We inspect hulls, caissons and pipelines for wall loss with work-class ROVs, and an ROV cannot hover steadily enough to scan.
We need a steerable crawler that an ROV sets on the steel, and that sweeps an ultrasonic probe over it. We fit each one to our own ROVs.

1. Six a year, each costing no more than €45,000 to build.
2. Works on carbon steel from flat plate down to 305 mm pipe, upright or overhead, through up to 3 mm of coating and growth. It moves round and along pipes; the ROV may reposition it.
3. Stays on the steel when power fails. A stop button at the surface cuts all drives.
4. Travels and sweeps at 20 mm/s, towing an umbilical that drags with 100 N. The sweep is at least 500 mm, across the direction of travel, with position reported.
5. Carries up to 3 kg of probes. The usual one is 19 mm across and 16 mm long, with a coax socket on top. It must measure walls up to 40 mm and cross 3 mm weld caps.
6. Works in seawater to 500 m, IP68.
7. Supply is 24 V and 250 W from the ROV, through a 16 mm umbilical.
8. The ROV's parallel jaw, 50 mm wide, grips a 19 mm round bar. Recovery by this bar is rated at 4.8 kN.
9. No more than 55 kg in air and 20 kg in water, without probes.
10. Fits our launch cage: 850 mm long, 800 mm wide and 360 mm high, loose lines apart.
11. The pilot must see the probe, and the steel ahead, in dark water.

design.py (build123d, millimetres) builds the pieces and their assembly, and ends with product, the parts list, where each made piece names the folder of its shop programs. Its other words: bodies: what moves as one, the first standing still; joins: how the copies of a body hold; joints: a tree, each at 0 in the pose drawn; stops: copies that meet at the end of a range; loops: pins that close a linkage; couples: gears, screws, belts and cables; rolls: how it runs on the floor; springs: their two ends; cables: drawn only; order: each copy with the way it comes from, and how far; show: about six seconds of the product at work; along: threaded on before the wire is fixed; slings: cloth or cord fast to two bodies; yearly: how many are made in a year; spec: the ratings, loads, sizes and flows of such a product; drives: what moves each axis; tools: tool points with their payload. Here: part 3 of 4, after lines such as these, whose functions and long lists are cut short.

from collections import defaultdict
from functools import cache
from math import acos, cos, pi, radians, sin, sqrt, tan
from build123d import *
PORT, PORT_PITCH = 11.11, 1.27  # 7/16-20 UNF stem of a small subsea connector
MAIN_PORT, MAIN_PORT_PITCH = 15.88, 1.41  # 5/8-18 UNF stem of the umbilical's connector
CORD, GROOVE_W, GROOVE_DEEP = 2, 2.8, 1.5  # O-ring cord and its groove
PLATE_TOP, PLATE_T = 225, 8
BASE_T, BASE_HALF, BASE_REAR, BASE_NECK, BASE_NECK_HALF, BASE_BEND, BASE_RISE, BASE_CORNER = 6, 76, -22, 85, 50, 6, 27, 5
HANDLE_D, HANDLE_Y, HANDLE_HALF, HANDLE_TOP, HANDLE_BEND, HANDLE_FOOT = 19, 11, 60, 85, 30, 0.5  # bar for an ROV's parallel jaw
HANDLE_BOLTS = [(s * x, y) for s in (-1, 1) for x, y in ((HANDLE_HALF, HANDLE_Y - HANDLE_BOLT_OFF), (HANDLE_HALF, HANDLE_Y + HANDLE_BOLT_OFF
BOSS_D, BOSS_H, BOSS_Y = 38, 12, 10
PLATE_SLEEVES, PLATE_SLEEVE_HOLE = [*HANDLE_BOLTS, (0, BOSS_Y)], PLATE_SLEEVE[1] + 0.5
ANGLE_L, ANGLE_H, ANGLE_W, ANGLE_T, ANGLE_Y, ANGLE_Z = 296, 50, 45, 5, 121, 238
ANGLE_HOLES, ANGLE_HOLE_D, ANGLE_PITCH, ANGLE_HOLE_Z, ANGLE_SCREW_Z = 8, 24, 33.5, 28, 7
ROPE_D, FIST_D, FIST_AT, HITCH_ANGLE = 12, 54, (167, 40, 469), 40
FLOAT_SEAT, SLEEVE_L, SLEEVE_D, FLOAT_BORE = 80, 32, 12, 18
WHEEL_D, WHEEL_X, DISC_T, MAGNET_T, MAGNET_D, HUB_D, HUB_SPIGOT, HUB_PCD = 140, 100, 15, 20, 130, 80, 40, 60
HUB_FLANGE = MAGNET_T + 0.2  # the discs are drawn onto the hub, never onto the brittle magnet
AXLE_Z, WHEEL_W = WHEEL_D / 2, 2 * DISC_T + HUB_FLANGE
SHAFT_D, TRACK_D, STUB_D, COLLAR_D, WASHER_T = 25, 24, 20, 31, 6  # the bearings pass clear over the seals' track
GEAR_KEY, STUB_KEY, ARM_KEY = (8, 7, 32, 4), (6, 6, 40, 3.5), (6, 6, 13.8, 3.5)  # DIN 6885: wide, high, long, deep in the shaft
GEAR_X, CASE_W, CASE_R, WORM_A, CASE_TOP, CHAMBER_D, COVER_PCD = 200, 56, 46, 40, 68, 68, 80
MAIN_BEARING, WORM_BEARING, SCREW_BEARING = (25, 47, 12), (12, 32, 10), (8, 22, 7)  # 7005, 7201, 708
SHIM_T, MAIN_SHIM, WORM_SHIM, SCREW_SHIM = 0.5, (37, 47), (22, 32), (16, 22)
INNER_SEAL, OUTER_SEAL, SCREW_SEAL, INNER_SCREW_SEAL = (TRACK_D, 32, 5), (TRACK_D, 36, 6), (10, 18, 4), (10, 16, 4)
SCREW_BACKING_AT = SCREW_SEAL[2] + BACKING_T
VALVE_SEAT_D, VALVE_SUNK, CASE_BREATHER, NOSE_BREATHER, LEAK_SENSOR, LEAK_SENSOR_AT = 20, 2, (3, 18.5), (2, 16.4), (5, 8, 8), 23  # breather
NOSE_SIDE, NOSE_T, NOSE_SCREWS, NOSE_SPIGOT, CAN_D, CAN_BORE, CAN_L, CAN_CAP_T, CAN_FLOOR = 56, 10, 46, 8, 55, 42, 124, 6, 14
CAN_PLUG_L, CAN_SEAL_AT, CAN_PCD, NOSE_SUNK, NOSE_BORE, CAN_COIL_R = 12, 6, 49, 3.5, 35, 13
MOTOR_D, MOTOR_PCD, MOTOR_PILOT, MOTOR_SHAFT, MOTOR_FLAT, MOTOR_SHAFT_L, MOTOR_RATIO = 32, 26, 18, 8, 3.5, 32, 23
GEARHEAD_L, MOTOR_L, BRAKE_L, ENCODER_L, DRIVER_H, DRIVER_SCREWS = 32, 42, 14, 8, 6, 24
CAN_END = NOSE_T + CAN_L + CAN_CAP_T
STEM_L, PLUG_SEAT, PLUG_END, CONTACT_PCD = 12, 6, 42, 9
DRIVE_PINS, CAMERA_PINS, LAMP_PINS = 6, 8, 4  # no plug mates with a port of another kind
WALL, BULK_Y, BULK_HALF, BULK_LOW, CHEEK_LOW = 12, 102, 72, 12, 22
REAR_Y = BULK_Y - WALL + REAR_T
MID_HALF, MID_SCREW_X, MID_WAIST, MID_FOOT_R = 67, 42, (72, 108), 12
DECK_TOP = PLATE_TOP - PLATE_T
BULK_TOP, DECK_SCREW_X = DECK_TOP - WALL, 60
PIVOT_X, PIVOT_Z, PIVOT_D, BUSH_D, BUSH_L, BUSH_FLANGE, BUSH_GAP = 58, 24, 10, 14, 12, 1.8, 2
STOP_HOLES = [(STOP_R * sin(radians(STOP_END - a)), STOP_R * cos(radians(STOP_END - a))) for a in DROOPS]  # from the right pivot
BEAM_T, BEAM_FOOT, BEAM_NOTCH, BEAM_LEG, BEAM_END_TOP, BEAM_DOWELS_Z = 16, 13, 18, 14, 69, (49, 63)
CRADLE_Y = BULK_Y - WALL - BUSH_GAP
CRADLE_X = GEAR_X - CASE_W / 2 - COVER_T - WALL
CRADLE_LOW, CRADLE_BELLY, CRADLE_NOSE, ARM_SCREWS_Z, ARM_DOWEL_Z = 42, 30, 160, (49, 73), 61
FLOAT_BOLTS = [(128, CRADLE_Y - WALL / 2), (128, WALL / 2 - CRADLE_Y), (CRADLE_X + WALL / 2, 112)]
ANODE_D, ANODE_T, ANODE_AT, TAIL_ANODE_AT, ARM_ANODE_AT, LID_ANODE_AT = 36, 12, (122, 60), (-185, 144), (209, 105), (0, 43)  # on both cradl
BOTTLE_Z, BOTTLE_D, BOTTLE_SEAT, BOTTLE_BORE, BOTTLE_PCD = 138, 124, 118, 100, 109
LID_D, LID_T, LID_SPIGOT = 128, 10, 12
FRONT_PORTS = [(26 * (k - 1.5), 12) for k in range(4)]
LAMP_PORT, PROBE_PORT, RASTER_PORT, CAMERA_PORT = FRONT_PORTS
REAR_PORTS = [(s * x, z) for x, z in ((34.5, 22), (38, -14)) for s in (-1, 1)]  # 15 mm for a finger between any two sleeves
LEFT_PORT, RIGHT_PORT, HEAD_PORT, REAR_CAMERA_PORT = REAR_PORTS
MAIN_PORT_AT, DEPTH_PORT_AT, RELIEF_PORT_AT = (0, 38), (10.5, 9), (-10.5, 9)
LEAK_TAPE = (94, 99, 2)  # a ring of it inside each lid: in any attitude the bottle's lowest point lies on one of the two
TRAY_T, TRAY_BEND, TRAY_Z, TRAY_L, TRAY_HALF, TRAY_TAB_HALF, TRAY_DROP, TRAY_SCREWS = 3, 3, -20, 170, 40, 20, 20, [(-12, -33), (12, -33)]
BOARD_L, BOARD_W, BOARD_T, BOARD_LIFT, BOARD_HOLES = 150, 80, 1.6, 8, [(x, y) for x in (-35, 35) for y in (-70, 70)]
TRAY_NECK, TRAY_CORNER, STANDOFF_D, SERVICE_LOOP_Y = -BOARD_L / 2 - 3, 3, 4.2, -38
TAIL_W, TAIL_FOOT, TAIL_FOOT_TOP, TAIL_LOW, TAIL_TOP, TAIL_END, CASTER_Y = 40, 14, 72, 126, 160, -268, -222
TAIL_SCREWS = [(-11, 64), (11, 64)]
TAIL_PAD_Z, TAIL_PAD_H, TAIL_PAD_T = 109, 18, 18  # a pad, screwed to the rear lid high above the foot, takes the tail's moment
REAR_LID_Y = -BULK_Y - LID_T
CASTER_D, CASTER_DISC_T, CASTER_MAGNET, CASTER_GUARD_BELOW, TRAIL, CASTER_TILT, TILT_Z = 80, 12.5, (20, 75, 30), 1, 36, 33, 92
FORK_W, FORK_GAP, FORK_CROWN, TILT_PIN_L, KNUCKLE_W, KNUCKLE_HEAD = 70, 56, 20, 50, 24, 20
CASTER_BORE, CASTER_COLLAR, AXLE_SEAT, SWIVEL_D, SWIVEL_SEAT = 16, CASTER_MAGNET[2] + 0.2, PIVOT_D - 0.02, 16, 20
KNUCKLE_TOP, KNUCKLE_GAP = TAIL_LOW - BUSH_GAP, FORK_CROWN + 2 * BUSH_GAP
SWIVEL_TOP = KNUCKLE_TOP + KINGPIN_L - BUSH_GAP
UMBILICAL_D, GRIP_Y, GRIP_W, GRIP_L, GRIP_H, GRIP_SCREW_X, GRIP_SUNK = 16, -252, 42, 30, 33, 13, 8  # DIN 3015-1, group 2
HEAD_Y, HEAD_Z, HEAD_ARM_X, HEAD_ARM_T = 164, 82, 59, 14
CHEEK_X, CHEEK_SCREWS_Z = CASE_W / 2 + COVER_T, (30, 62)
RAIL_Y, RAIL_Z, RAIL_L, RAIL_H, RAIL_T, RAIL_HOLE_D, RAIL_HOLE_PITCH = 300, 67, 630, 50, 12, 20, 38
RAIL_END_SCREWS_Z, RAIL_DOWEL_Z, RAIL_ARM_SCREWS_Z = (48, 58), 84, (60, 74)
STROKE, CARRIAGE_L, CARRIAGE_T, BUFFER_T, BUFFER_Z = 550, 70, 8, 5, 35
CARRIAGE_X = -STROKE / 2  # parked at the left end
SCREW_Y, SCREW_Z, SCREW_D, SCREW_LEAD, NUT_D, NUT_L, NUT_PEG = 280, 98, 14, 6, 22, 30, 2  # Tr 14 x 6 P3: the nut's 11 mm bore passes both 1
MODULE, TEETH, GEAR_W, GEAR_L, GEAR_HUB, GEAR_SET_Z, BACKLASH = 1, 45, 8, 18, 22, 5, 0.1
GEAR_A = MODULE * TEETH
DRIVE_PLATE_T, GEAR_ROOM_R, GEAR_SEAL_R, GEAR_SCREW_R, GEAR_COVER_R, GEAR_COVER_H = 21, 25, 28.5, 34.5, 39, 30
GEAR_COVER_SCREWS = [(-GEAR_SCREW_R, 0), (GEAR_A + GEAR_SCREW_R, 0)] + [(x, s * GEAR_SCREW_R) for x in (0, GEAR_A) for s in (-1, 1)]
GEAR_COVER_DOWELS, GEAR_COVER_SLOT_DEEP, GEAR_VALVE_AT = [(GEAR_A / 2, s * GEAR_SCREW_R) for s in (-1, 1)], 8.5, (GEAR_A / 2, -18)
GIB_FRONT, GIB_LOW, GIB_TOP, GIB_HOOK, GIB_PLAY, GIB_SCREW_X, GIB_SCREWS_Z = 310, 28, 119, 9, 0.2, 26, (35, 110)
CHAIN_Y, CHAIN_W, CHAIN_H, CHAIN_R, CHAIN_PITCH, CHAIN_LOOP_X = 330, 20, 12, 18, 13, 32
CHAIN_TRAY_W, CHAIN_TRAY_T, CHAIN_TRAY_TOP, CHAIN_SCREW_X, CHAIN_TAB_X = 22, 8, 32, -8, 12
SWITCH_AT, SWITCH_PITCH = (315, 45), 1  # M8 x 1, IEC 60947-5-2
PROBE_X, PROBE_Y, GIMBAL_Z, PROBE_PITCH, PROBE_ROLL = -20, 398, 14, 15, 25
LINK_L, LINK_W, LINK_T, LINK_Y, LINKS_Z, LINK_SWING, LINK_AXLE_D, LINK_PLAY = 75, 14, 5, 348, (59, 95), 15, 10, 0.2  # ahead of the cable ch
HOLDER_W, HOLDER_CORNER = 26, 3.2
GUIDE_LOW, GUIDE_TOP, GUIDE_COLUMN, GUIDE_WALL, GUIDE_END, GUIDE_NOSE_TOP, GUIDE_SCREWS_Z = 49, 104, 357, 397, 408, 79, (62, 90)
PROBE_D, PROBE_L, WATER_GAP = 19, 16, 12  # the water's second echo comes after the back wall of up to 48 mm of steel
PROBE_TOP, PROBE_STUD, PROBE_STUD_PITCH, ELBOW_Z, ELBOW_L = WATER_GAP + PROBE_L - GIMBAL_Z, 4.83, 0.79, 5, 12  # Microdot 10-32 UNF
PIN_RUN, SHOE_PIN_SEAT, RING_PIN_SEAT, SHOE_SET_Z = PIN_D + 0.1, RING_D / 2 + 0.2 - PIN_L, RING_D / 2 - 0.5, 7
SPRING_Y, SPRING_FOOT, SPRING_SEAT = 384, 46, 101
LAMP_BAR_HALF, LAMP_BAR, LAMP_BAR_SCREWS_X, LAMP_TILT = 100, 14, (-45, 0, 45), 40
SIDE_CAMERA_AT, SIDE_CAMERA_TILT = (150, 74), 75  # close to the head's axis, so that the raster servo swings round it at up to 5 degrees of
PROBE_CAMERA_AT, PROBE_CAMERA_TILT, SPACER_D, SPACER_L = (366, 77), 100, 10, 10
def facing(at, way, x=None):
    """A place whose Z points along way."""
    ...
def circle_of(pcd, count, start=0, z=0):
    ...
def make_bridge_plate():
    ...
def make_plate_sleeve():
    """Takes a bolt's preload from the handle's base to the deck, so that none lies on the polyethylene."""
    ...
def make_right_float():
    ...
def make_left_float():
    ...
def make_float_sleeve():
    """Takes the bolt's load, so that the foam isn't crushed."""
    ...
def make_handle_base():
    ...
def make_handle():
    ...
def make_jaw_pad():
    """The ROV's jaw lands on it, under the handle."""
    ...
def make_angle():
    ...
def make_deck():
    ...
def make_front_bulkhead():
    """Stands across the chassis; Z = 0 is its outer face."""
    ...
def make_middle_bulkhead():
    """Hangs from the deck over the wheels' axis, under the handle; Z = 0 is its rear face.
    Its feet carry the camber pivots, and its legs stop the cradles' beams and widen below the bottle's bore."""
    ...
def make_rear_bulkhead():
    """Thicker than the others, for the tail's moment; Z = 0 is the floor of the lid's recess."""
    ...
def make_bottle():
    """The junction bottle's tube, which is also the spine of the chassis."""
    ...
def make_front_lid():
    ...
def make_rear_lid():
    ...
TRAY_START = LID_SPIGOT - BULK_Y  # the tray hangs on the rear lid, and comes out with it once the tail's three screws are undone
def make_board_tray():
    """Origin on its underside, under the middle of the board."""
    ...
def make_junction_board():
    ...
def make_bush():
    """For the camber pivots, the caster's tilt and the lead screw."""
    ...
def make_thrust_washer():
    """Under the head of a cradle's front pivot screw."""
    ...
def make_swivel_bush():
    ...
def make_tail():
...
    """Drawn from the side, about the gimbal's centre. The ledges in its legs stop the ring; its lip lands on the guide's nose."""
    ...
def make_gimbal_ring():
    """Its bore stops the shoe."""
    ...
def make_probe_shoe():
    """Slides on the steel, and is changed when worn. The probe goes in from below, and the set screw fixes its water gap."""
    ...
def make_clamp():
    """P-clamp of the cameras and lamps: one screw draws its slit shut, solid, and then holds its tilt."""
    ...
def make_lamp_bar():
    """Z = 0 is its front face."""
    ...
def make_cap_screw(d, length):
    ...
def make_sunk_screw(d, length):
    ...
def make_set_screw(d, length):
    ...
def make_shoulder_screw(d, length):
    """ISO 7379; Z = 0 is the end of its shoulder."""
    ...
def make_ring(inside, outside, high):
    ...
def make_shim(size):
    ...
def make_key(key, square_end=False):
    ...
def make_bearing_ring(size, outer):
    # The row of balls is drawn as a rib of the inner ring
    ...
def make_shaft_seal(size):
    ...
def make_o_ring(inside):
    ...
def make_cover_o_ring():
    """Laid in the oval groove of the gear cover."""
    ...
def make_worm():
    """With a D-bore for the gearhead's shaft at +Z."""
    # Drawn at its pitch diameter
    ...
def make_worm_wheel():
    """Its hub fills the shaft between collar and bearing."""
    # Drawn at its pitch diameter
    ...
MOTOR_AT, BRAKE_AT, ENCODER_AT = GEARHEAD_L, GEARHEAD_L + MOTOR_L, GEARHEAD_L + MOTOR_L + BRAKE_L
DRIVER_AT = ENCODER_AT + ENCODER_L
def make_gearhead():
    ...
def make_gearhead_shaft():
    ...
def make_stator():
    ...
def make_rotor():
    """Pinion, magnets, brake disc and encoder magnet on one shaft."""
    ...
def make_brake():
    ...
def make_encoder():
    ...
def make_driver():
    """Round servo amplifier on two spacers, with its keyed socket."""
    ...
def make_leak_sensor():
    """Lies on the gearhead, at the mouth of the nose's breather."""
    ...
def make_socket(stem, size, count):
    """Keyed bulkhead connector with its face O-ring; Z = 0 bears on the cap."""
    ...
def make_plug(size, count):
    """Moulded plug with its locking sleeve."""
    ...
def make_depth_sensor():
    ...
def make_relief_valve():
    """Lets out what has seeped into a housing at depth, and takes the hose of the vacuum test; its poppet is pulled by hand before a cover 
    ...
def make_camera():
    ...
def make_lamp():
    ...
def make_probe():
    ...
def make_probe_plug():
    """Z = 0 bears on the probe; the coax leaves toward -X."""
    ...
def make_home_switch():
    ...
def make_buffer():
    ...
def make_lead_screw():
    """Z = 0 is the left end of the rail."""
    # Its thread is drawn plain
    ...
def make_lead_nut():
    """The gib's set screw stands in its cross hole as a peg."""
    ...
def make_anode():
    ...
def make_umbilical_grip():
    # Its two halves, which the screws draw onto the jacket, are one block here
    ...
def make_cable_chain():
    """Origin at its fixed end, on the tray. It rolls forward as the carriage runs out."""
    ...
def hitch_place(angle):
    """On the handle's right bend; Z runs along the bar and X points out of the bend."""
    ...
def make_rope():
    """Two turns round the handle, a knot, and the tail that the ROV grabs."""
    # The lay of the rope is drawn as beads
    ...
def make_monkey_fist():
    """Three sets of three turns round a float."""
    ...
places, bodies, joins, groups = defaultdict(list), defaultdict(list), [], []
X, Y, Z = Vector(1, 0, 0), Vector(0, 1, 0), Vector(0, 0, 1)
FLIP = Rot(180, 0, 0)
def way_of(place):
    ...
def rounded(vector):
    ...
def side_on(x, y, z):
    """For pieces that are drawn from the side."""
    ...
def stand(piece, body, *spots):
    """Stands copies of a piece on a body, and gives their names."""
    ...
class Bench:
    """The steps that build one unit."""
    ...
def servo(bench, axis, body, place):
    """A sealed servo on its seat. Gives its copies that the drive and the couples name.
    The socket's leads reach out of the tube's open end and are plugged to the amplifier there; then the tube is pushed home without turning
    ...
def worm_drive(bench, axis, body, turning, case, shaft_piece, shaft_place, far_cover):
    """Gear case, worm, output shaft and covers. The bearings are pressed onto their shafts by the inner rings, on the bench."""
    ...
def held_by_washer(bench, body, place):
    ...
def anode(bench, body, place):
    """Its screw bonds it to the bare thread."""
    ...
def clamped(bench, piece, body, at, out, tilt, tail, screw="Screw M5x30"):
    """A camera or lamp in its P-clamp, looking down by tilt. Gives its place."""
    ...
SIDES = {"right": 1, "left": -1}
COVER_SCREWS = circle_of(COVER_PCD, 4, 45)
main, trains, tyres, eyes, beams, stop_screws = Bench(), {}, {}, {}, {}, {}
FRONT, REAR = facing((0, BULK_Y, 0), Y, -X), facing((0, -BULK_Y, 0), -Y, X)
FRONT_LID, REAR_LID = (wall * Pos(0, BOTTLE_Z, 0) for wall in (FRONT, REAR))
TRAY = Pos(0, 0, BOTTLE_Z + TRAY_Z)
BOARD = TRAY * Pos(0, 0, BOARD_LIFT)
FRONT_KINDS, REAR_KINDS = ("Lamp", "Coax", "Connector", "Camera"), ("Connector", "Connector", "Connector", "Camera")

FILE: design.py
def bulkhead(name, wall, flanges, travel):
    """A bulkhead with the bushes of the camber pivots, whose flanges lie on the face given."""
    unit = Bench(name.lower())
    plate = unit.put(name, "chassis", wall)
    unit.put("Bush", "chassis", [flanges * Pos(s * PIVOT_X, PIVOT_Z) for s in (-1, 1)], join=(plate, "press"))
    main.fit(unit, way_of(wall), travel)


def lid(name, place, ports, kinds):
    unit = Bench(name.lower())
    plate = unit.put(name, "chassis", place)
    unit.put("O-ring 97x2", "chassis", place * Pos(0, 0, -5), -way_of(place), 20)
    unit.put("Leak tape", "chassis", place * Pos(0, 0, -LID_SPIGOT) * FLIP, travel=20, join=(plate, "glue"))
    for port, kind in zip(ports, kinds):
        unit.put(f"{kind} socket", "chassis", place * Pos(*port, LID_T))
    return unit


def plugs(place, ports, kinds):
    for port, kind in zip(ports, kinds):
        main.put(f"{kind} plug", "chassis", place * Pos(*port, LID_T))


main.put("Bottle", "chassis", facing((0, 0, BOTTLE_Z), Y, X))
bulkhead("Front bulkhead", FRONT, facing((0, BULK_Y - WALL, 0), -Y, X), 40)
front_lid = lid("Front lid", FRONT_LID, FRONT_PORTS, FRONT_KINDS)
anode(front_lid, "chassis", FRONT_LID * Pos(*LID_ANODE_AT, LID_T))
main.fit(front_lid, Y, 40)
main.screws("Screw M4x20", "chassis", FRONT_LID, circle_of(BOTTLE_PCD, 6, 0, LID_T))
plugs(FRONT_LID, FRONT_PORTS, FRONT_KINDS)

# The head's worm drive comes off by four screws, which clears the front lid
head_drive, HEAD_CASE = Bench("head drive"), facing((0, HEAD_Y, HEAD_Z), -X, Y)
trains["head"] = worm_drive(head_drive, "head", "chassis", "head", HEAD_CASE, "Head shaft", HEAD_CASE, "Seal cover")
for s in (1, -1):
    head_drive.put("Head cheek", "chassis", side_on(s * (CHEEK_X + WALL / 2), HEAD_Y, HEAD_Z), X * s)
    head_drive.screws("Screw M5x30", "chassis", facing((s * (CHEEK_X + WALL), HEAD_Y, HEAD_Z), X * s, Y), COVER_SCREWS)
trains["head"] |= servo(head_drive, "head", "chassis", trains["head"]["seat"])
for s in (1, -1):
    key_at = facing((s * (ARM_KEY_END - ARM_KEY[2] / 2), HEAD_Y + STUB_D / 2 - ARM_KEY[3], HEAD_Z), X * s, Y)
    head_drive.put("Key 6x6x14", "head", key_at, Y)
    head_drive.put("Head arm", "head", side_on(s * (HEAD_ARM_X + HEAD_ARM_T / 2), HEAD_Y, HEAD_Z), X * s)
    held_by_washer(head_drive, "head", facing((s * (HEAD_ARM_X + HEAD_ARM_T), HEAD_Y, HEAD_Z), X * s))
anode(head_drive, "head", facing((HEAD_ARM_X + HEAD_ARM_T, *ARM_ANODE_AT), X))
main.fit(head_drive, Y, 220)
main.screws("Screw M5x16", "chassis", facing((0, BULK_Y - WALL + 5.5, 0), -Y, X), [(s * (CHEEK_X + WALL / 2), z) for s in (-1, 1) for z in CHEEK_SCREWS_Z])

# The other bulkheads, the rear lid with the board, and the deck
MIDDLE = facing((0, -WALL / 2, 0), -Y, X)
bulkhead("Middle bulkhead", MIDDLE, MIDDLE, 130)
main.put("Rear bulkhead", "chassis", REAR, travel=40)
rear_lid, tray = lid("Rear lid", REAR_LID, REAR_PORTS, REAR_KINDS), Bench("board tray")
rear_lid.put("Umbilical socket", "chassis", REAR_LID * Pos(*MAIN_PORT_AT, LID_T))
rear_lid.put("Depth sensor", "chassis", REAR_LID * Pos(*DEPTH_PORT_AT, LID_T))
rear_lid.put("Relief valve", "chassis", REAR_LID * Pos(*RELIEF_PORT_AT, LID_T))
tray.put("Board tray", "chassis", TRAY)
tray.put("Standoff", "chassis", [TRAY * Pos(x, y) for x, y in BOARD_HOLES], -Z, 20, ("Board tray-1", "press"))
tray.put("Junction board", "chassis", BOARD)
tray.screws("Screw M3x6", "chassis", BOARD * Pos(0, 0, BOARD_T), BOARD_HOLES)
rear_lid.fit(tray, Y, 40)
rear_lid.screws("Screw M4x10", "chassis", facing((0, TRAY_START + TRAY_T, BOTTLE_Z), Y, -X), TRAY_SCREWS, 200)
main.fit(rear_lid, -Y, 220)
main.screws("Screw M4x20", "chassis", REAR_LID, circle_of(BOTTLE_PCD, 6, 0, LID_T))
main.put("Deck", "chassis", Pos(0, 0, DECK_TOP))
main.screws("Sunk screw M5x25", "chassis", Pos(0, 0, DECK_TOP), [(s * x, y) for s in (-1, 1) for x, y in ((DECK_SCREW_X, WALL / 2 - BULK_Y), (MID_SCREW_X, 0), (DECK_SCREW_X, BULK_Y - WALL / 2))])
plugs(REAR_LID, [*REAR_PORTS, MAIN_PORT_AT], [*REAR_KINDS, "Umbilical"])

# The two wheel drives on their cradles; each swings on two shoulder screws, and a third limits its droop
for side, s in SIDES.items():
    cradle, wheel, body, turning = Bench(f"{side} cradle"), Bench(f"{side} wheel"), f"{side} cradle", f"{side} wheel"
    shaft_at = facing((s * GEAR_X, 0, AXLE_Z), -X * s, Y)
    train = trains[side] = worm_drive(cradle, side, body, turning, side_on(s * GEAR_X, 0, AXLE_Z), "Wheel shaft", shaft_at, "Blind cover")
    cradle.screws("Screw M5x16", body, shaft_at * FLIP * Pos(0, 0, CHEEK_X), COVER_SCREWS)
    frame = Bench(f"{side} frame")
    plate = frame.put("Cradle plate", body, side_on(s * (CRADLE_X + WALL / 2), 0, AXLE_Z))
    for arm, y in (("Cradle arm", CRADLE_Y - WALL / 2), ("Rear cradle arm", WALL / 2 - CRADLE_Y)):
        frame.put("Dowel 6x20", body, facing((s * (CRADLE_X + 10), y, ARM_DOWEL_Z), -X * s), join=(plate, "press"))
        frame.put(arm, body, facing((s * PIVOT_X, y, PIVOT_Z), -Y * s, X * s), -X * s)
        frame.put("Screw M6x25", body, [facing((s * (CRADLE_X + WALL), y, z), X * s) for z in ARM_SCREWS_Z])
    anode(frame, body, facing((s * (CRADLE_X + WALL), *ANODE_AT), X * s))
    cradle.fit(frame, -X * s, 120)
    cradle.screws("Screw M5x30", body, shaft_at * Pos(0, 0, CHEEK_X + WALL), COVER_SCREWS, 120)
    train |= servo(cradle, side, body, train["seat"])
    hub_at = shaft_at * Pos(0, 0, GEAR_X - WHEEL_X)
    hub = wheel.put("Wheel hub", turning, hub_at)
    magnet = wheel.put("Wheel magnet", turning, hub_at * Pos(0, 0, -MAGNET_T / 2), join=(hub, "glue"))  # magnet and guard are potted in epoxy
    wheel.put("Magnet guard", turning, hub_at * Pos(0, 0, 0.1 - MAGNET_T / 2), join=(magnet, "glue"))
    for turn in (Location(), Rot(0, 0, 45) * FLIP):
        disc_at = hub_at * turn * Pos(0, 0, HUB_FLANGE / 2)
        tyres[side] = wheel.put("Pole disc", turning, disc_at)
        wheel.screws("Sunk screw M6x30", turning, disc_at, circle_of(HUB_PCD, 4, 0, DISC_T))
    cradle.put("Key 6x6x40", turning, hub_at * Pos(STUB_D / 2 - STUB_KEY[3], 0, 0), Y, 20, (train["shaft"], "press"))
    cradle.fit(wheel, -X * s, 110)
    held_by_washer(cradle, turning, hub_at * Pos(0, 0, WHEEL_W / 2))
    beam = Bench(f"{side} beam")
    beams[side] = beam.put("Cradle beam", body, side_on(s * PIVOT_X, 0, 0))
    beam.put("Dowel 6x20", body, [facing((s * PIVOT_X, WALL - CRADLE_Y + 10, z), -Y) for z in BEAM_DOWELS_Z], travel=20, join=(beams[side], "press"))
    cradle.hook(beam, Y * 12, -X * s * 60)
    cradle.put("Screw M6x25", body, [facing((s * (PIVOT_X - BEAM_T / 2), CRADLE_Y - WALL / 2, z), -X * s) for z in ARM_SCREWS_Z])
    main.fit(cradle, X * s, 100)
    main.put("Shoulder screw 10x30", body, facing((s * PIVOT_X, BEAM_NOTCH / 2, PIVOT_Z), -Y), travel=50)
    main.put("Thrust washer", body, facing((s * PIVOT_X, BULK_Y + 0.1, PIVOT_Z), Y), travel=20)
    main.put("Shoulder screw 10x16", body, facing((s * PIVOT_X, CRADLE_Y, PIVOT_Z), Y), travel=45)
    stop_screws[side] = main.put("Shoulder screw 10x20", body, facing((s * (PIVOT_X + STOP_HOLES[0][0]), -CRADLE_Y, PIVOT_Z + STOP_HOLES[0][1]), -Y), travel=45)

tail, caster, fork, roller = Bench("tail"), Bench("caster"), Bench("caster fork"), Bench("caster wheel")
tail.put("Tail", "chassis", side_on(0, 0, 0))
for z, way in ((SWIVEL_TOP, Z), (TAIL_LOW, -Z)):
    tail.put("Swivel bush", "chassis", facing((0, CASTER_Y, z), way), join=("Tail-1", "press"))
anode(tail, "chassis", facing((-TAIL_W / 2, *TAIL_ANODE_AT), -X))
main.fit(tail, -Y, 40)
main.screws("Screw M8x30", "chassis", facing((0, -REAR_Y - TAIL_FOOT, 0), -Y, X), TAIL_SCREWS)
main.put("Screw M8x30", "chassis", facing((0, REAR_LID_Y - TAIL_PAD_T, TAIL_PAD_Z), -Y))
CASTER_AXLE, TILT_AT = side_on(0, CASTER_Y + TRAIL, CASTER_D / 2), Vector(0, CASTER_Y + TRAIL, TILT_Z)
roller.put("Caster sleeve", "caster wheel", CASTER_AXLE)

roller.put("Caster magnet", "caster wheel", CASTER_AXLE * Pos(0, 0, -CASTER_MAGNET[2] / 2), join=("Caster sleeve-1", "glue"))
roller.put("Caster guard", "caster wheel", CASTER_AXLE * Pos(0, 0, 0.1 - CASTER_MAGNET[2] / 2), join=("Caster magnet-1", "glue"))
for turn in (Location(), FLIP):
    roller.put("Caster disc", "caster wheel", CASTER_AXLE * turn * Pos(0, 0, CASTER_COLLAR / 2), join=("Caster sleeve-1", "press"))
fork.put("Caster fork", "caster fork", CASTER_AXLE)
fork.fit(roller, -Z, 90)
fork.put("Dowel 10x70", "caster fork", CASTER_AXLE * Pos(0, 0, -FORK_W / 2), -X, 80, ("Caster fork-1", "press"))
caster.put("Caster knuckle", "caster", side_on(0, CASTER_Y, 0))
for s in (-1, 1):
    caster.slip("Bush", "caster", facing(TILT_AT + Y * s * KNUCKLE_GAP / 2, -Y * s), -Y * s * (BUSH_L + 2), -Z * 40, join=("Caster knuckle-1", "press"))
caster.fit(fork, -Z, 40)
caster.put("Dowel 10x50", "caster fork", facing(TILT_AT - Y * TILT_PIN_L / 2, Y), join=("Caster fork-1", "press"))
main.fit(caster, -Y, 140)
main.put("Shoulder screw 16x30", "caster", Pos(0, CASTER_Y, KNUCKLE_TOP), travel=80)
main.put("Umbilical grip", "chassis", Pos(0, GRIP_Y, TAIL_TOP))
main.screws("Screw M6x35", "chassis", Pos(0, GRIP_Y, TAIL_TOP + GRIP_H - GRIP_SUNK), [(-GRIP_SCREW_X, 0), (GRIP_SCREW_X, 0)])

# Rail, carriage and probe
main.put("Rail", "head", facing((0, RAIL_Y, RAIL_Z), Y, -X))
main.put("Sunk screw M5x25", "head", [facing((s * (HEAD_ARM_X + HEAD_ARM_T / 2), RAIL_Y + RAIL_T / 2, z), Y) for s in (-1, 1) for z in RAIL_ARM_SCREWS_Z])
carriage, gib, gimbal = Bench("carriage"), Bench("upper gib"), Bench("gimbal")
CARRIAGE_FACE, HOLDER_X = facing((CARRIAGE_X, GIB_FRONT + CARRIAGE_T, 0), Y, -X), CARRIAGE_X + PROBE_X
GIMBAL = Pos(HOLDER_X, PROBE_Y, GIMBAL_Z)
carriage.put("Carriage", "carriage", CARRIAGE_FACE)
carriage.put("Probe guide", "carriage", side_on(HOLDER_X, PROBE_Y, 0), Y)
carriage.put("Sunk screw M5x20", "carriage", [facing((HOLDER_X, GIB_FRONT, z), -Y) for z in GUIDE_SCREWS_Z])
gib.put("Upper gib", "carriage", side_on(CARRIAGE_X, RAIL_Y, RAIL_Z))
gib.put("Lead nut", "carriage", side_on(CARRIAGE_X + CARRIAGE_L / 2 - NUT_L, SCREW_Y, SCREW_Z))
gib.put("Set screw M5x12", "carriage", Pos(CARRIAGE_X + (CARRIAGE_L - NUT_L) / 2, SCREW_Y, GIB_TOP))
carriage.fit(gib, -Y, 40)
carriage.put("Lower gib", "carriage", side_on(CARRIAGE_X, RAIL_Y, RAIL_Z), -Y)
carriage.screws("Sunk screw M5x20", "carriage", CARRIAGE_FACE, [(s * GIB_SCREW_X, z) for s in (-1, 1) for z in GIB_SCREWS_Z[:1]], 110)
carriage.screws("Sunk screw M5x20", "carriage", CARRIAGE_FACE, [(s * GIB_SCREW_X, z) for s in (-1, 1) for z in GIB_SCREWS_Z[1:]], 110)
gimbal.put("Probe shoe", "shoe", GIMBAL)
gimbal.put("Probe", "shoe", GIMBAL, -Z)
gimbal.put("Probe plug", "shoe", GIMBAL * Pos(0, 0, PROBE_TOP))
gimbal.put("Set screw M3x6", "shoe", GIMBAL * facing((-PROBE_D / 2 - 6, 0, SHOE_SET_Z), -X))
gimbal.put("Gimbal ring", "ring", GIMBAL, -Z)
for s in (1, -1):
    gimbal.put("Pivot screw", "shoe", GIMBAL * facing((s * SHOE_PIN_SEAT, 0, 0), X * s), travel=30)
gimbal.put("Probe yoke", "yoke", side_on(HOLDER_X, PROBE_Y, GIMBAL_Z), Z)
for s in (1, -1):
    gimbal.put("Pivot screw", "ring", GIMBAL * facing((0, s * RING_PIN_SEAT, 0), Y * s), travel=30)
SPRING_AT = Vector(HOLDER_X, SPRING_Y, SPRING_FOOT)
carriage.put("Probe spring", "carriage", Pos(SPRING_AT), -Z)
carriage.hook(gimbal, -Z * 4, Y * 80)
for body, z in zip(("lower links", "upper links"), LINKS_Z):
    carriage.put("Link axle", body, [side_on(HOLDER_X, y, z) for y in (LINK_Y, LINK_Y + LINK_L)])
    for s in (1, -1):
        link_at = facing((HOLDER_X + s * LINK_X, LINK_Y + LINK_L / 2, z), X * s, Y)
        carriage.put("Probe link", body, link_at)
        carriage.screws("Sunk screw M5x16", body, link_at, [(k * LINK_L / 2, 0, LINK_T) for k in (-1, 1)])
carriage.put("Camera spacer", "carriage", side_on(HOLDER_X + HOLDER_W / 2, *PROBE_CAMERA_AT))
eyes["probe"] = clamped(carriage, "Camera", "carriage", (HOLDER_X + HOLDER_W / 2 + SPACER_L, *PROBE_CAMERA_AT), X, PROBE_CAMERA_TILT, -1, "Screw M5x45")
main.fit(carriage, -X, 100)

# The carriage's drive at the left end of the rail, the idle plate at the right
drive, idle, lid_unit = Bench("raster drive"), Bench("idle end"), Bench("gear cover")
SCREW_START = side_on(-RAIL_L / 2, SCREW_Y, SCREW_Z)
RASTER_SEAT = SCREW_START * Pos(-GEAR_A, 0, 0)
GEAR_FACE = RASTER_SEAT * Pos(0, 0, -DRIVE_PLATE_T)
drive.put("Drive plate", "head", SCREW_START)
drive.put("Inner shaft seal 10", "head", SCREW_START * Pos(0, 0, -SCREW_BACKING_AT - INNER_SCREW_SEAL[2]), join=("Drive plate-1", "press"))
drive.put("Small backing ring", "head", SCREW_START * Pos(0, 0, -SCREW_BACKING_AT))
drive.put("Shaft seal 10", "head", SCREW_START * Pos(0, 0, -SCREW_SEAL[2]), join=("Drive plate-1", "press"))
drive.bearing("Bearing 708", ("lead screw", "head"), SCREW_START * Pos(0, 0, -DRIVE_PLATE_T), -X, "Lead screw-1")
drive.put("Lead screw", "lead screw", SCREW_START, travel=60)
trains["raster"] = {"seat": RASTER_SEAT} | servo(drive, "raster", "head", RASTER_SEAT)
for body, x in (("raster input", 0), ("lead screw", GEAR_A)):
    gear_at = GEAR_FACE * Pos(x, 0, 0) * FLIP
    drive.put("Spur gear", body, gear_at)
    drive.put("Set screw M4x6", body, gear_at * facing((MOTOR_FLAT + 6, 0, GEAR_SET_Z), X), travel=12)
drive.bearing("Bearing 708", ("lead screw", "head"), GEAR_FACE * Pos(GEAR_A, 0, -GEAR_L - SCREW_BEARING[2]), -X, "Lead screw-1")
drive.put("Dowel 4x16", "head", [GEAR_FACE * Pos(x, y, 8) * FLIP for x, y in GEAR_COVER_DOWELS], join=("Drive plate-1", "press"))
lid_unit.put("Gear cover", "head", GEAR_FACE)
lid_unit.put("Cover O-ring", "head", GEAR_FACE * Pos(0, 0, -GROOVE_DEEP / 2))
lid_unit.put("Shim 16x22", "head", GEAR_FACE * Pos(GEAR_A, 0, -GEAR_L - SCREW_BEARING[2] - SHIM_T))
lid_unit.put("Relief valve", "head", GEAR_FACE * Pos(*GEAR_VALVE_AT, -GEAR_COVER_H) * FLIP)
drive.fit(lid_unit, -X, 40)
drive.screws("Screw M4x40", "head", GEAR_FACE * Pos(0, 0, -GEAR_COVER_H) * FLIP, GEAR_COVER_SCREWS)
drive.put("Home switch", "head", side_on(-RAIL_L / 2, *SWITCH_AT), -X)
idle.put("Idle plate", "head", side_on(RAIL_L / 2 + WALL, SCREW_Y, SCREW_Z))
idle.put("Bush", "head", facing((RAIL_L / 2, SCREW_Y, SCREW_Z), -X), join=("Idle plate-1", "press"))
for s, unit, plate, thick, rail_screw, tray_screw in ((-1, drive, "Drive plate-1", DRIVE_PLATE_T, "Screw M5x35", "Screw M4x30"), (1, idle, "Idle plate-1", WALL, "Screw M5x25", "Screw M4x20")):
    unit.put("Buffer", "head", facing((s * RAIL_L / 2, RAIL_Y, BUFFER_Z), -X * s), join=(plate, "press"), travel=20)
    unit.put("Dowel 4x16", "head", facing((s * (RAIL_L / 2 + 8), RAIL_Y, RAIL_DOWEL_Z), -X * s), join=(plate, "press"), travel=20)
    main.fit(unit, X * s, 720 if s < 0 else 40)
    main.put(rail_screw, "head", [facing((s * (RAIL_L / 2 + thick), RAIL_Y, z), X * s) for z in RAIL_END_SCREWS_Z])
    if s < 0:
        main.put("Chain tray", "head", Pos(0, CHAIN_Y, CHAIN_TRAY_TOP), X, 650)
    main.put(tray_screw, "head", [facing((s * (RAIL_L / 2 + thick), y, z), X * s) for y, z in TRAY_SCREWS_AT])
main.put("Cable chain", "head", Pos(0, CHAIN_Y, CHAIN_TRAY_TOP), Z, 120)
main.put("Screw M4x8", "head", Pos(CHAIN_SCREW_X, CHAIN_Y, CHAIN_TRAY_TOP + 1.5), travel=12)
main.put("Screw M4x10", "carriage", facing((CARRIAGE_X + CHAIN_TAB_X, GIB_FRONT + CARRIAGE_T + 3, CHAIN_TOP_Z + 12), Y), travel=14)

# Buoyancy, cameras, lamps and the top side
main.put("Lamp bar", "chassis", facing((0, BULK_Y + LAMP_BAR, DECK_TOP - LAMP_BAR / 2), Y, X))
main.put("Screw M5x25", "chassis", [facing((x, BULK_Y + LAMP_BAR, DECK_TOP - LAMP_BAR / 2), Y) for x in LAMP_BAR_SCREWS_X])
for side, s in SIDES.items():
    body = f"{side} cradle"
    main.put(f"{side.title()} float", body, Location(), travel=200)
    main.put("Float sleeve", body, [Pos(s * x, y, FLOAT_SEAT) for x, y in FLOAT_BOLTS], travel=150)
    main.put("Screw M6x45", body, [Pos(s * x, y, FLOAT_SEAT + SLEEVE_L + 3) for x, y in FLOAT_BOLTS], travel=150)
    eyes[side] = clamped(main, "Camera", body, (s * (CRADLE_X + WALL), *SIDE_CAMERA_AT), X * s, SIDE_CAMERA_TILT, -1)
    eyes[f"{side} lamp"] = clamped(main, "Lamp", "chassis", (s * LAMP_BAR_HALF, BULK_Y + LAMP_BAR / 2, DECK_TOP - LAMP_BAR / 2), X * s, LAMP_TILT, 1)
main.put("Bridge plate", "chassis", Pos(0, 0, PLATE_TOP))
main.put("Plate sleeve", "chassis", [Pos(x, y, DECK_TOP) for x, y in PLATE_SLEEVES], travel=20)
handle = Bench("handle")
handle.put("Handle base", "chassis", Pos(0, 0, PLATE_TOP))
handle.put("Handle", "chassis", Pos(0, HANDLE_Y, PLATE_TOP), join=("Handle base-1", "weld"))  # TIG fillet round each leg
main.fit(handle, Z, 40)
main.screws("Screw M8x25", "chassis", Pos(0, 0, PLATE_TOP + BASE_T), HANDLE_BOLTS, 120)
main.put("Jaw pad", "chassis", Pos(0, BOSS_Y, PLATE_TOP + BASE_T), -Y, 80)
main.put("Screw M6x30", "chassis", Pos(0, BOSS_Y, PLATE_TOP + BASE_T + BOSS_H - 6), travel=40)
main.put("Perforated angle", "chassis", Pos(0, ANGLE_Y, ANGLE_Z), Y)
main.put("Screw M5x20", "chassis", [facing((x, ANGLE_Y + ANGLE_T, ANGLE_Z + ANGLE_SCREW_Z), Y) for x in (-ANGLE_PITCH, ANGLE_PITCH)])
main.put("Lock nut", "chassis", [facing((x, ANGLE_Y - BASE_T, ANGLE_Z + ANGLE_SCREW_Z), -Y) for x in (-ANGLE_PITCH, ANGLE_PITCH)], travel=20)
KNOT = (hitch_place(HITCH_ANGLE) * Pos((HANDLE_D + ROPE_D) / 2 + 5, 0, 0)).position
main.steps.append({"put": stand("Grab rope", "chassis", Location()) + stand("Monkey fist", "chassis", facing(FIST_AT, Vector(FIST_AT) - KNOT)), "in_place": "tied"})
joins.append(["Grab rope-1", "Handle-1", "linked"])  # it is hitched on, and its tail is knotted into the fist

# ---------------------------------------------------------------- Electrics
#
# Supply: 24 V, 10 A from the control pod on the ROV, through the umbilical to J1 of the junction board, and fuse F1.
# Drive rail: 24 V behind relay K1, whose coil hangs on the stop loop of the umbilical (J2, fuse F13). The stop button at the surface,
#   or a lost link, opens the loop: all four amplifiers lose power and their brakes fall in.
#   J3 left wheel and J4 right wheel: 3 A each, fuses F2 and F3; J5 head angle and J6 raster: 1 A each, fuses F4 and F5.
#   Each lead carries 24 V and CAN to the amplifier in its servo can, which feeds the motor and the brake, and reads the encoder and the leak sensor.
# Lamps: 24 V, 0.5 A each at J7 and J8, fuses F7 and F8. Home switch: 24 V at J13, fuse F12, on the two spare pins of the raster's plug.
# Camera rail: 12 V, 0.75 A from U1 (fuse F6), to J9, J10 and J11, fuses F9 to F11; their video passes through to the umbilical.
# Probe: 50 ohm coax all the way, by its own coax connector to the coax contact of the umbilical's; core and screen never touch the board.
# Logic rail: 3.3 V, 0.1 A from U2 (fuse F14), for the controller U3, CAN driver U4, inclinometer U5, depth sensor (J12) and leak tapes (J14, J15).
# Headers of one series and pin count have one voltage and pin-out: cameras JST PH 3, lamps PH 2, home switch XH 3, depth sensor ZH 3, leak tapes ZH 2.

# Where the harness plugs onto the board
HEADERS = {"J1": (0, -68), "J2": (26, -36), "J3": (-20, -66), "J4": (20, -66), "J5": (-30, -44), "J9": (32, -52), "J12": (30, -24), "J15": (-34, 2),
           "J6": (-22, 53), "J7": (-23, 67), "J8": (23, 67), "J10": (-10, 67), "J11": (22, 54), "J13": (8, 67), "J14": (-34, 12)}
ORANGE, JACKET = "#e8641e rubber", "black rubber"


def lead(d, finish, start, end, *runs):
    """A cable that leaves along start and arrives along end. A run is a body and the points that it carries."""
    spots = [(body, Vector(p)) for body, *points in runs for p in points]
    ways = [Vector(start)] + [(b[1] - a[1]).normalized() + (c[1] - b[1]).normalized() for a, b, c in zip(spots, spots[1:], spots[2:])] + [Vector(end)]
    return {"d": d, "finish": finish, "through": [[body, [round(v, 1) for v in p], rounded(way.normalized())] for (body, p), way in zip(spots, ways)]}


def on(place, x, y, z):
    return (place * Pos(x, y, z)).position


def plug_end(lid_place, port):
    return on(lid_place, *port, LID_T + PLUG_END)


def gland(eye):
    return on(eyes[eye], 0, 0, -34)


def twin_lead(side, port, outer, inner):
    """A wheel's power and signal leads, moulded to the same two plugs."""
    start = on(trains[side]["seat"], 0, 0, CAN_END + PLUG_END)
    return [lead(7, ORANGE, -Y, Y, (f"{side} cradle", start, *way[:2]), ("chassis", *way[2:], plug_end(REAR_LID, port))) for way in (outer, inner)]


def round_head(x, r, angle):
    return (x, HEAD_Y + r * cos(radians(angle)), HEAD_Z + r * sin(radians(angle)))


def head_loop(r):
    """A loose turn of 140 mm over the head's gear case. Swinging right down draws out 110 mm of it; the lead is tied only at the rail."""
    turn = [round_head(24 - 22 * cos(a), r + 1.6 * k, 54 - 19 * sin(a)) for k in range(9) for a in [radians(45 * k)]]
    return [("chassis", *turn), ("head", round_head(-18, r + 14, 20))]


def through_chain(x, y):
    """Down behind the rail at x, under it, up through the tray's notch, and along the cable chain."""
    notch = CHAIN_Y - 5 + (y - CHAIN_Y) / 2
    return [(x, 247, 66), (x - 8, 262, 32), (x - 18, 290, 24), (x - 17, 313, 24), (x - 4, notch, 26), (-27, notch, 35), (-13, y, 40), (4, y, CHAIN_LOW_Z + 0.5), (CHAIN_LOOP_X, y, CHAIN_LOW_Z),
            (CHAIN_LOOP_X + CHAIN_R, y, CHAIN_LOW_Z + CHAIN_R), (CHAIN_LOOP_X, y, CHAIN_TOP_Z), (CHAIN_LOOP_X - 20, y, CHAIN_TOP_Z)]


CHAIN_END, GRIP_Z, RASTER_PLUG = CARRIAGE_X + CHAIN_TAB_X + 8, TAIL_TOP + GRIP_H / 2, on(RASTER_SEAT, 0, 0, CAN_END + PLUG_END)
COIL = [(94 + (43 - 2 * turn) * cos(a), -276 + 0.25 * 43 * cos(a) + (27 - 1.5 * turn) * sin(a), 122 + 1.6 * a / radians(90))
        for k in range(4, 40) for turn, a in [(k // 8, radians(45 * k))]]  # the spare length of the right camera's lead
cables = [
    lead(UMBILICAL_D, "#6e5232 rubber", -Y, (1, -0.9, 0), ("chassis", plug_end(REAR_LID, MAIN_PORT_AT), (0, GRIP_Y + GRIP_L / 2, GRIP_Z), (0, GRIP_Y - GRIP_L / 2 + 4, GRIP_Z), (1, -277, 176), (6, -297, 171),
                                                          (23, -319, 157), (61, -342, 124), (106, -355, 84), (162, -369, 39), (220, -397, 11), (292, -463, 8), (374, -538, 8))),
    *twin_lead("left", LEFT_PORT, [(-190, -256, 108), (-157, -281, 105), (-104, -298, 107), (-62, -294, 116), (-38, -266, 138), (-40, -190, 161)],
               [(-191, -252, 112), (-156, -270, 111), (-104, -289, 113), (-66, -287, 122), (-45, -260, 142), (-43, -190, 166)]),
    *twin_lead("right", RIGHT_PORT, [(190, -252, 108), (158, -262, 104), (122, -268, 106), (88, -283, 111), (62, -273, 120), (44, -235, 149), (38, -190, 159)],
               [(191, -251, 106), (158, -262, 96), (122, -269, 98), (88, -283, 103), (64, -270, 113), (51, -234, 145), (41, -190, 155)]),  # slack for the whole camber, under the coil
    lead(6, ORANGE, -Y, Y, ("chassis", on(trains["head"]["seat"], 0, 0, CAN_END + PLUG_END), (-5, -77, 42), (-18, -83, 41), (-31, -78, 40), (-38, -66, 43), (-40, -53, 53), (-41, -48, 70), (-46, -51, 86), (-59, -60, 103), (-67, -66, 126),
                            (-70, -71, 151), (-75, -83, 168), (-78, -101, 174), (-77, -124, 172), (-75, -158, 162), (-70, -181, 150), (-56, -188, 136), (-42, -176, 127), plug_end(REAR_LID, HEAD_PORT))),
    lead(7, ORANGE, Y, -X, ("chassis", plug_end(FRONT_LID, RASTER_PORT), round_head(-9, 78, 78), round_head(8, 92, 66), round_head(34, 94, 62), round_head(50, 94, 46)),  # a bight, for the same swing
         ("head", round_head(32, 94, 30), round_head(-10, 93, 28), round_head(-66, 87, 27), round_head(-104, 76, 16), RASTER_PLUG)),
    lead(5, ORANGE, -Y, way_of(eyes["right"]), ("chassis", plug_end(REAR_LID, REAR_CAMERA_PORT), (39, -178, 131), (40, -210, 136), (41, -250, 134), *COIL[:-1]),
         ("right cradle", (130, -288, 141), (143, -255, 149), (145, -225, 154), (136, -168, 156), (112, -98, 159), (106, -20, 160.5), (118, 48, 160), (156, 86, 143), (178, 122, 137), (184, 152, 138), gland("right"))),
    lead(5, JACKET, Y, way_of(eyes["left"]), ("chassis", plug_end(FRONT_LID, CAMERA_PORT), (-43, 176, 154), (-60, 187, 169), (-77, 171, 181), (-83, 143, 172), (-89, 123, 152)),
         ("left cradle", (-108, 112, 135), (-148, 109, 134), (-176, 126, 140), (-184, 153, 138), gland("left"))),
    *[lead(5, JACKET, -way_of(eyes[f"{side} lamp"]), -Y, ("chassis", gland(f"{side} lamp"), (s * 120, 54, 214), (s * 118, 42, 211), (s * 107, 31, 203), (s * 90, 37, 197), (s * 84, 64, 193), (s * 84, 110, 188), *way, plug_end(FRONT_LID, LAMP_PORT)))
      for (side, s), way in zip(SIDES.items(), ([(80, 160, 186), (62, 184, 175), (45, 176, 156)], [(-70, 150, 194), (-30, 178, 196), (16, 188, 184), (36, 176, 160)]))],
    lead(3, ORANGE, Y, X, ("chassis", plug_end(FRONT_LID, PROBE_PORT), (8, 178, 146)), *head_loop(58), ("head", *through_chain(-40, CHAIN_Y - 4)),
         ("carriage", (CHAIN_END + 20, CHAIN_Y - 4, CHAIN_TOP_Z), (CHAIN_END, CHAIN_Y - 4, CHAIN_TOP_Z), (-268, 329, 85), (-274, 336, 105), (-296, 350, 112), (-321, 368, 102), (-329, 388, 72)),
         ("shoe", (-324, PROBE_Y, 42), on(GIMBAL, -ELBOW_L, 0, PROBE_TOP + ELBOW_Z))),
    lead(3, JACKET, Y, way_of(eyes["probe"]), ("chassis", plug_end(FRONT_LID, CAMERA_PORT), (-32, 172, 147), (-12, 186, 142)), *head_loop(62), ("head", *through_chain(-35, CHAIN_Y + 4)),
         ("carriage", (CHAIN_END + 20, CHAIN_Y + 4, CHAIN_TOP_Z), (CHAIN_END, CHAIN_Y + 4, CHAIN_TOP_Z), (-265, 335, 85), (-264, 348, 108), (-257, 376, 126), (-252, 397, 122), gland("probe"))),
    lead(3, JACKET, X, X, ("head", RASTER_PLUG, (-121, 235, 90), (-123, 236, 74), (-145, 240, 61), (-190, 246, 56), (-280, 252, 52), (-334, 266, 44), (-361, 286, 42), (-364, 306, 43), (-RAIL_L / 2 - DRIVE_PLATE_T - 14, *SWITCH_AT))),
]
for axis, train in trains.items():  # inside each can: socket to amplifier, and amplifier to motor, brake, encoder and leak sensor
    seat, body = train["seat"], {"head": "chassis", "raster": "head"}.get(axis, f"{axis} cradle")
    for turn in (seat, seat * Rot(0, 0, 180)):  # a power pair and a CAN pair, each 200 mm long and coiled under the cap
        top, low = CAN_END - STEM_L, DRIVER_AT + DRIVER_H + 5
        coil = [on(turn * Rot(0, 0, 45 * k), CAN_COIL_R, 0, top - 7 - 0.45 * k) for k in range(17)]
        cables.append(lead(2, JACKET, -way_of(seat), -way_of(seat), (body, on(turn, 1, 0, top), on(turn, 6, -6, top - 6), *coil, on(turn, 6, 6, low + 6), on(turn, 1, 0, low))))
    for angle, d, z in ((60, 1.6, BRAKE_AT - 8), (90, 1, ENCODER_AT - 7), (120, 1, ENCODER_AT + 1), (180, 1, LEAK_SENSOR_AT + LEAK_SENSOR[2])):
        turn = seat * Rot(0, 0, angle)
        cables.append(lead(d, "red plastic", -way_of(seat), -way_of(seat), (body, on(turn, 17, 0, DRIVER_AT + DRIVER_H - 1.6), on(turn, MOTOR_D / 2 + d / 2, 0, z))))
HARNESS = [(REAR_LID, port, header) for port, header in zip([MAIN_PORT_AT, MAIN_PORT_AT, DEPTH_PORT_AT, *REAR_PORTS], ("J1", "J2", "J12", "J3", "J4", "J5", "J9"))]
HARNESS += [(FRONT_LID, port, header) for port, pair in ((LAMP_PORT, ("J7", "J8")), (RASTER_PORT, ("J6", "J13")), (CAMERA_PORT, ("J10", "J11"))) for header in pair]
TAPE_LEADS = [(REAR_LID, (-38, 29), "J15"), (FRONT_LID, (38, 29), "J14")]
for lid_place, port, header in HARNESS + TAPE_LEADS:  # inside the bottle
    depths = (LID_T - STEM_L, -LID_SPIGOT) if (lid_place, port, header) in HARNESS else (-LID_SPIGOT - LEAK_TAPE[2],)
    start, pad = [on(lid_place, *port, z) for z in depths], on(BOARD, *HEADERS[header], BOARD_T)
    way = [((start[0].X + 2 * pad.X) / 3, pad.Y - 9, max(start[0].Z - 14, pad.Z + 18))]
    if start[0].Z < pad.Z:  # up over the board's edge
        way.insert(0, (0.9 * start[0].X, -BOARD_L / 2 - 3, pad.Z + 7))
    if lid_place is FRONT_LID:  # long enough to be plugged while the board is out at the rear
        x, z = 0.6 * start[0].X + 0.15 * pad.X, BOTTLE_Z + 34
        way = [(x, 45, z), (x, SERVICE_LOOP_Y + 9, z), (x, SERVICE_LOOP_Y, z - 9), (x, SERVICE_LOOP_Y + 9, z - 18), (pad.X, pad.Y - 12, pad.Z + 22)]
    cables.append(lead(3 if header == "J1" else 2, "red plastic", -way_of(lid_place), -Z, ("chassis", *start, *way, pad + Z * 8, pad)))
cables.append(lead(2.5, JACKET, -Y, -Y, (  # the probe's coax, folded twice so that the rear lid can come out
    "chassis", on(FRONT_LID, *PROBE_PORT, LID_T - STEM_L), on(FRONT_LID, *PROBE_PORT, -LID_SPIGOT), (14, 66, 166), (16, 40, 179), (16, -20, 179), (16, -40, 179), (8, -48, 181), (0, -40, 183), (0, -20, 183),
    (0, 20, 183), (0, 40, 183), (-8, 48, 181), (-16, 40, 179), (-16, 20, 179), (-16, -44, 179), (-7, -68, 177), on(REAR_LID, *MAIN_PORT_AT, -LID_SPIGOT), on(REAR_LID, *MAIN_PORT_AT, LID_T - STEM_L))))


def copies(piece, shape):
    return [place * shape for place in places[piece]]


if __name__ == "__main__":
    assembly = Compound(children=[
        *copies("Bridge plate", make_bridge_plate()),  # Bridge plate
        *copies("Right float", make_right_float()),  # Right float
        *copies("Left float", make_left_float()),  # Left float
        *copies("Float sleeve", make_float_sleeve()),  # Float sleeve
        *copies("Handle base", make_handle_base()),  # Handle base
        *copies("Handle", make_handle()),  # Handle
        *copies("Jaw pad", make_jaw_pad()),  # Jaw pad
        *copies("Perforated angle", make_angle()),  # Perforated angle
        *copies("Deck", make_deck()),  # Deck
        *copies("Front bulkhead", make_front_bulkhead()),  # Front bulkhead
        *copies("Rear bulkhead", make_rear_bulkhead()),  # Rear bulkhead
        *copies("Bottle", make_bottle()),  # Bottle
        *copies("Front lid", make_front_lid()),  # Front lid
        *copies("Rear lid", make_rear_lid()),  # Rear lid
        *copies("Board tray", make_board_tray()),  # Board tray
        *copies("Junction board", make_junction_board()),  # Junction board
        *copies("Bush", make_bush()),  # Bush
        *copies("Tail", make_tail()),  # Tail
        *copies("Caster fork", make_caster_fork()),  # Caster fork
        *copies("Caster disc", make_caster_disc()),  # Caster disc
        *copies("Caster sleeve", make_caster_sleeve()),  # Caster sleeve
        *copies("Cradle plate", make_cradle_plate()),  # Cradle plate
        *copies("Cradle arm", make_cradle_arm()),  # Cradle arm
        *copies("Wheel hub", make_wheel_hub()),  # Wheel hub
        *copies("Pole disc", make_pole_disc()),  # Pole disc
        *copies("Magnet guard", make_magnet_guard()),  # Magnet guard
        *copies("Wheel shaft", make_wheel_shaft()),  # Wheel shaft
        *copies("Head shaft", make_head_shaft()),  # Head shaft
        *copies("Shaft washer", make_shaft_washer()),  # Shaft washer
        *copies("Gear case", make_gear_case()),  # Gear case
        *copies("Seal cover", make_seal_cover()),  # Seal cover
        *copies("Blind cover", make_blind_cover()),  # Blind cover
        *copies("Servo nose", make_servo_nose()),  # Servo nose
        *copies("Servo tube", make_servo_tube()),  # Servo tube
        *copies("Servo cap", make_servo_cap()),  # Servo cap
        *copies("Head cheek", make_head_cheek()),  # Head cheek
        *copies("Head arm", make_head_arm()),  # Head arm
        *copies("Rail", make_rail()),  # Rail
        *copies("Idle plate", make_idle_plate()),  # Idle plate
        *copies("Drive plate", make_drive_plate()),  # Drive plate
        *copies("Gear cover", make_gear_cover()),  # Gear cover
        *copies("Spur gear", make_spur_gear()),  # Spur gear
        *copies("Chain tray", make_chain_tray()),  # Chain tray
        *copies("Carriage", make_carriage()),  # Carriage
        *copies("Upper gib", make_upper_gib()),  # Upper gib
        *copies("Lower gib", make_lower_gib()),  # Lower gib
        *copies("Probe guide", make_probe_guide()),  # Probe guide
        *copies("Probe spring", make_probe_spring()),  # Probe spring
        *copies("Probe yoke", make_probe_yoke()),  # Probe yoke
        *copies("Gimbal ring", make_gimbal_ring()),  # Gimbal ring
        *copies("Probe shoe", make_probe_shoe()),  # Probe shoe
        *copies("Clamp", make_clamp()),  # Clamp
        *copies("Lamp bar", make_lamp_bar()),  # Lamp bar
        *copies("Swivel bush", make_swivel_bush()),  # Swivel bush
        *copies("Rear cradle arm", make_rear_cradle_arm()),  # Rear cradle arm
        *copies("Caster guard", make_caster_guard()),  # Caster guard
        *copies("Backing ring", make_backing_ring()),  # Backing ring
        *copies("Probe link", make_probe_link()),  # Probe link

        *copies("Link axle", make_link_axle()),  # Link axle
        *copies("Camera spacer", make_camera_spacer()),  # Camera spacer
        *copies("Middle bulkhead", make_middle_bulkhead()),  # Middle bulkhead
        *copies("Cradle beam", make_cradle_beam()),  # Cradle beam
        *copies("Thrust washer", make_thrust_washer()),  # Thrust washer
        *copies("Caster knuckle", make_caster_knuckle()),  # Caster knuckle
        *copies("Plate sleeve", make_plate_sleeve()),  # Plate sleeve
        *copies("Small backing ring", make_small_backing_ring()),  # Small backing ring
        *copies("Gearhead", make_gearhead()),  # Gearhead
        *copies("Gearhead shaft", make_gearhead_shaft()),  # Gearhead shaft
        *copies("Motor stator", make_stator()),  # Motor stator
        *copies("Motor rotor", make_rotor()),  # Motor rotor
        *copies("Brake", make_brake()),  # Brake
        *copies("Encoder", make_encoder()),  # Encoder
        *copies("Servo driver", make_driver()),  # Servo driver
        *copies("Leak sensor", make_leak_sensor()),  # Leak sensor
        *copies("Leak tape", make_ring(*LEAK_TAPE)),  # Leak tape
        *copies("Worm", make_worm()),  # Worm
        *copies("Worm wheel", make_worm_wheel()),  # Worm wheel
        *copies("Lead screw", make_lead_screw()),  # Lead screw
        *copies("Lead nut", make_lead_nut()),  # Lead nut
        *copies("Wheel magnet", make_ring(HUB_D, MAGNET_D, MAGNET_T)),  # Wheel magnet
        *copies("Caster magnet", make_ring(*CASTER_MAGNET)),  # Caster magnet
        *copies("Bearing 7005 inner ring", make_bearing_ring(MAIN_BEARING, False)),  # Bearing 7005 inner ring
        *copies("Bearing 7005 outer ring", make_bearing_ring(MAIN_BEARING, True)),  # Bearing 7005 outer ring
        *copies("Bearing 7201 inner ring", make_bearing_ring(WORM_BEARING, False)),  # Bearing 7201 inner ring
        *copies("Bearing 7201 outer ring", make_bearing_ring(WORM_BEARING, True)),  # Bearing 7201 outer ring
        *copies("Bearing 708 inner ring", make_bearing_ring(SCREW_BEARING, False)),  # Bearing 708 inner ring
        *copies("Bearing 708 outer ring", make_bearing_ring(SCREW_BEARING, True)),  # Bearing 708 outer ring
        *copies("Shim 37x47", make_shim(MAIN_SHIM)),  # Shim 37x47
        *copies("Shim 22x32", make_shim(WORM_SHIM)),  # Shim 22x32
        *copies("Shim 16x22", make_shim(SCREW_SHIM)),  # Shim 16x22
        *copies("Inner shaft seal", make_shaft_seal(INNER_SEAL)),  # Inner shaft seal
        *copies("Outer shaft seal", make_shaft_seal(OUTER_SEAL)),  # Outer shaft seal
        *copies("Shaft seal 10", make_shaft_seal(SCREW_SEAL)),  # Shaft seal 10
        *copies("Inner shaft seal 10", make_shaft_seal(INNER_SCREW_SEAL)),  # Inner shaft seal 10
        *copies("O-ring 39x2", make_o_ring(CAN_BORE - 2 * GROOVE_DEEP)),  # O-ring 39x2
        *copies("O-ring 65x2", make_o_ring(CHAMBER_D - 2 * GROOVE_DEEP)),  # O-ring 65x2
        *copies("O-ring 97x2", make_o_ring(BOTTLE_BORE - 2 * GROOVE_DEEP)),  # O-ring 97x2
        *copies("Cover O-ring", make_cover_o_ring()),  # Cover O-ring
        *copies("Key 8x7x32", make_key(GEAR_KEY)),  # Key 8x7x32
        *copies("Key 6x6x40", make_key(STUB_KEY)),  # Key 6x6x40
        *copies("Key 6x6x14", make_key(ARM_KEY, True)),  # Key 6x6x14
        *copies("Connector socket", make_socket(PORT, 15, DRIVE_PINS)),  # Connector socket
        *copies("Connector plug", make_plug(15, DRIVE_PINS)),  # Connector plug
        *copies("Camera socket", make_socket(PORT, 15, CAMERA_PINS)),  # Camera socket
        *copies("Camera plug", make_plug(15, CAMERA_PINS)),  # Camera plug
        *copies("Lamp socket", make_socket(PORT, 15, LAMP_PINS)),  # Lamp socket
        *copies("Lamp plug", make_plug(15, LAMP_PINS)),  # Lamp plug
        *copies("Umbilical socket", make_socket(MAIN_PORT, 20, 12)),  # Umbilical socket
        *copies("Umbilical plug", make_plug(20, 12)),  # Umbilical plug
        *copies("Coax socket", make_socket(PORT, 15, 1)),  # Coax socket
        *copies("Coax plug", make_plug(15, 1)),  # Coax plug
        *copies("Depth sensor", make_depth_sensor()),  # Depth sensor
        *copies("Relief valve", make_relief_valve()),  # Relief valve
        *copies("Camera", make_camera()),  # Camera
        *copies("Lamp", make_lamp()),  # Lamp
        *copies("Probe", make_probe()),  # Probe
        *copies("Probe plug", make_probe_plug()),  # Probe plug
        *copies("Home switch", make_home_switch()),  # Home switch
        *copies("Buffer", make_buffer()),  # Buffer
        *copies("Anode", make_anode()),  # Anode
        *copies("Umbilical grip", make_umbilical_grip()),  # Umbilical grip
        *copies("Cable chain", make_cable_chain()),  # Cable chain
        *copies("Grab rope", make_rope()),  # Grab rope
        *copies("Monkey fist", make_monkey_fist()),  # Monkey fist
        *copies("Screw M3x6", make_cap_screw(3, 6)),  # Screw M3x6
        *copies("Screw M3x10", make_cap_screw(3, 10)),  # Screw M3x10
        *copies("Screw M3x12", make_cap_screw(3, 12)),  # Screw M3x12
        *copies("Screw M4x8", make_cap_screw(4, 8)),  # Screw M4x8
        *copies("Screw M4x10", make_cap_screw(4, 10)),  # Screw M4x10
        *copies("Screw M4x16", make_cap_screw(4, 16)),  # Screw M4x16
        *copies("Screw M4x20", make_cap_screw(4, 20)),  # Screw M4x20
        *copies("Screw M4x30", make_cap_screw(4, 30)),  # Screw M4x30
        *copies("Screw M4x40", make_cap_screw(4, 40)),  # Screw M4x40
        *copies("Screw M5x16", make_cap_screw(5, 16)),  # Screw M5x16
        *copies("Screw M5x20", make_cap_screw(5, 20)),  # Screw M5x20
        *copies("Screw M5x25", make_cap_screw(5, 25)),  # Screw M5x25
        *copies("Screw M5x30", make_cap_screw(5, 30)),  # Screw M5x30
        *copies("Screw M5x35", make_cap_screw(5, 35)),  # Screw M5x35
        *copies("Screw M5x45", make_cap_screw(5, 45)),  # Screw M5x45
        *copies("Screw M6x16", make_cap_screw(6, 16)),  # Screw M6x16
        *copies("Screw M6x25", make_cap_screw(6, 25)),  # Screw M6x25
        *copies("Screw M6x30", make_cap_screw(6, 30)),  # Screw M6x30
        *copies("Screw M6x35", make_cap_screw(6, 35)),  # Screw M6x35
        *copies("Screw M6x45", make_cap_screw(6, 45)),  # Screw M6x45
        *copies("Screw M8x25", make_cap_screw(8, 25)),  # Screw M8x25
        *copies("Screw M8x30", make_cap_screw(8, 30)),  # Screw M8x30
        *copies("Sunk screw M5x16", make_sunk_screw(5, 16)),  # Sunk screw M5x16
        *copies("Sunk screw M5x20", make_sunk_screw(5, 20)),  # Sunk screw M5x20
        *copies("Sunk screw M5x25", make_sunk_screw(5, 25)),  # Sunk screw M5x25
        *copies("Sunk screw M6x20", make_sunk_screw(6, 20)),  # Sunk screw M6x20
        *copies("Sunk screw M6x30", make_sunk_screw(6, 30)),  # Sunk screw M6x30
        *copies("Set screw M3x6", make_set_screw(3, 6)),  # Set screw M3x6
        *copies("Set screw M4x6", make_set_screw(4, 6)),  # Set screw M4x6
        *copies("Set screw M5x12", make_set_screw(5, 12)),  # Set screw M5x12
        *copies("Shoulder screw 10x16", make_shoulder_screw(10, 16)),  # Shoulder screw 10x16
        *copies("Shoulder screw 10x20", make_shoulder_screw(10, 20)),  # Shoulder screw 10x20
        *copies("Shoulder screw 10x30", make_shoulder_screw(10, 30)),  # Shoulder screw 10x30
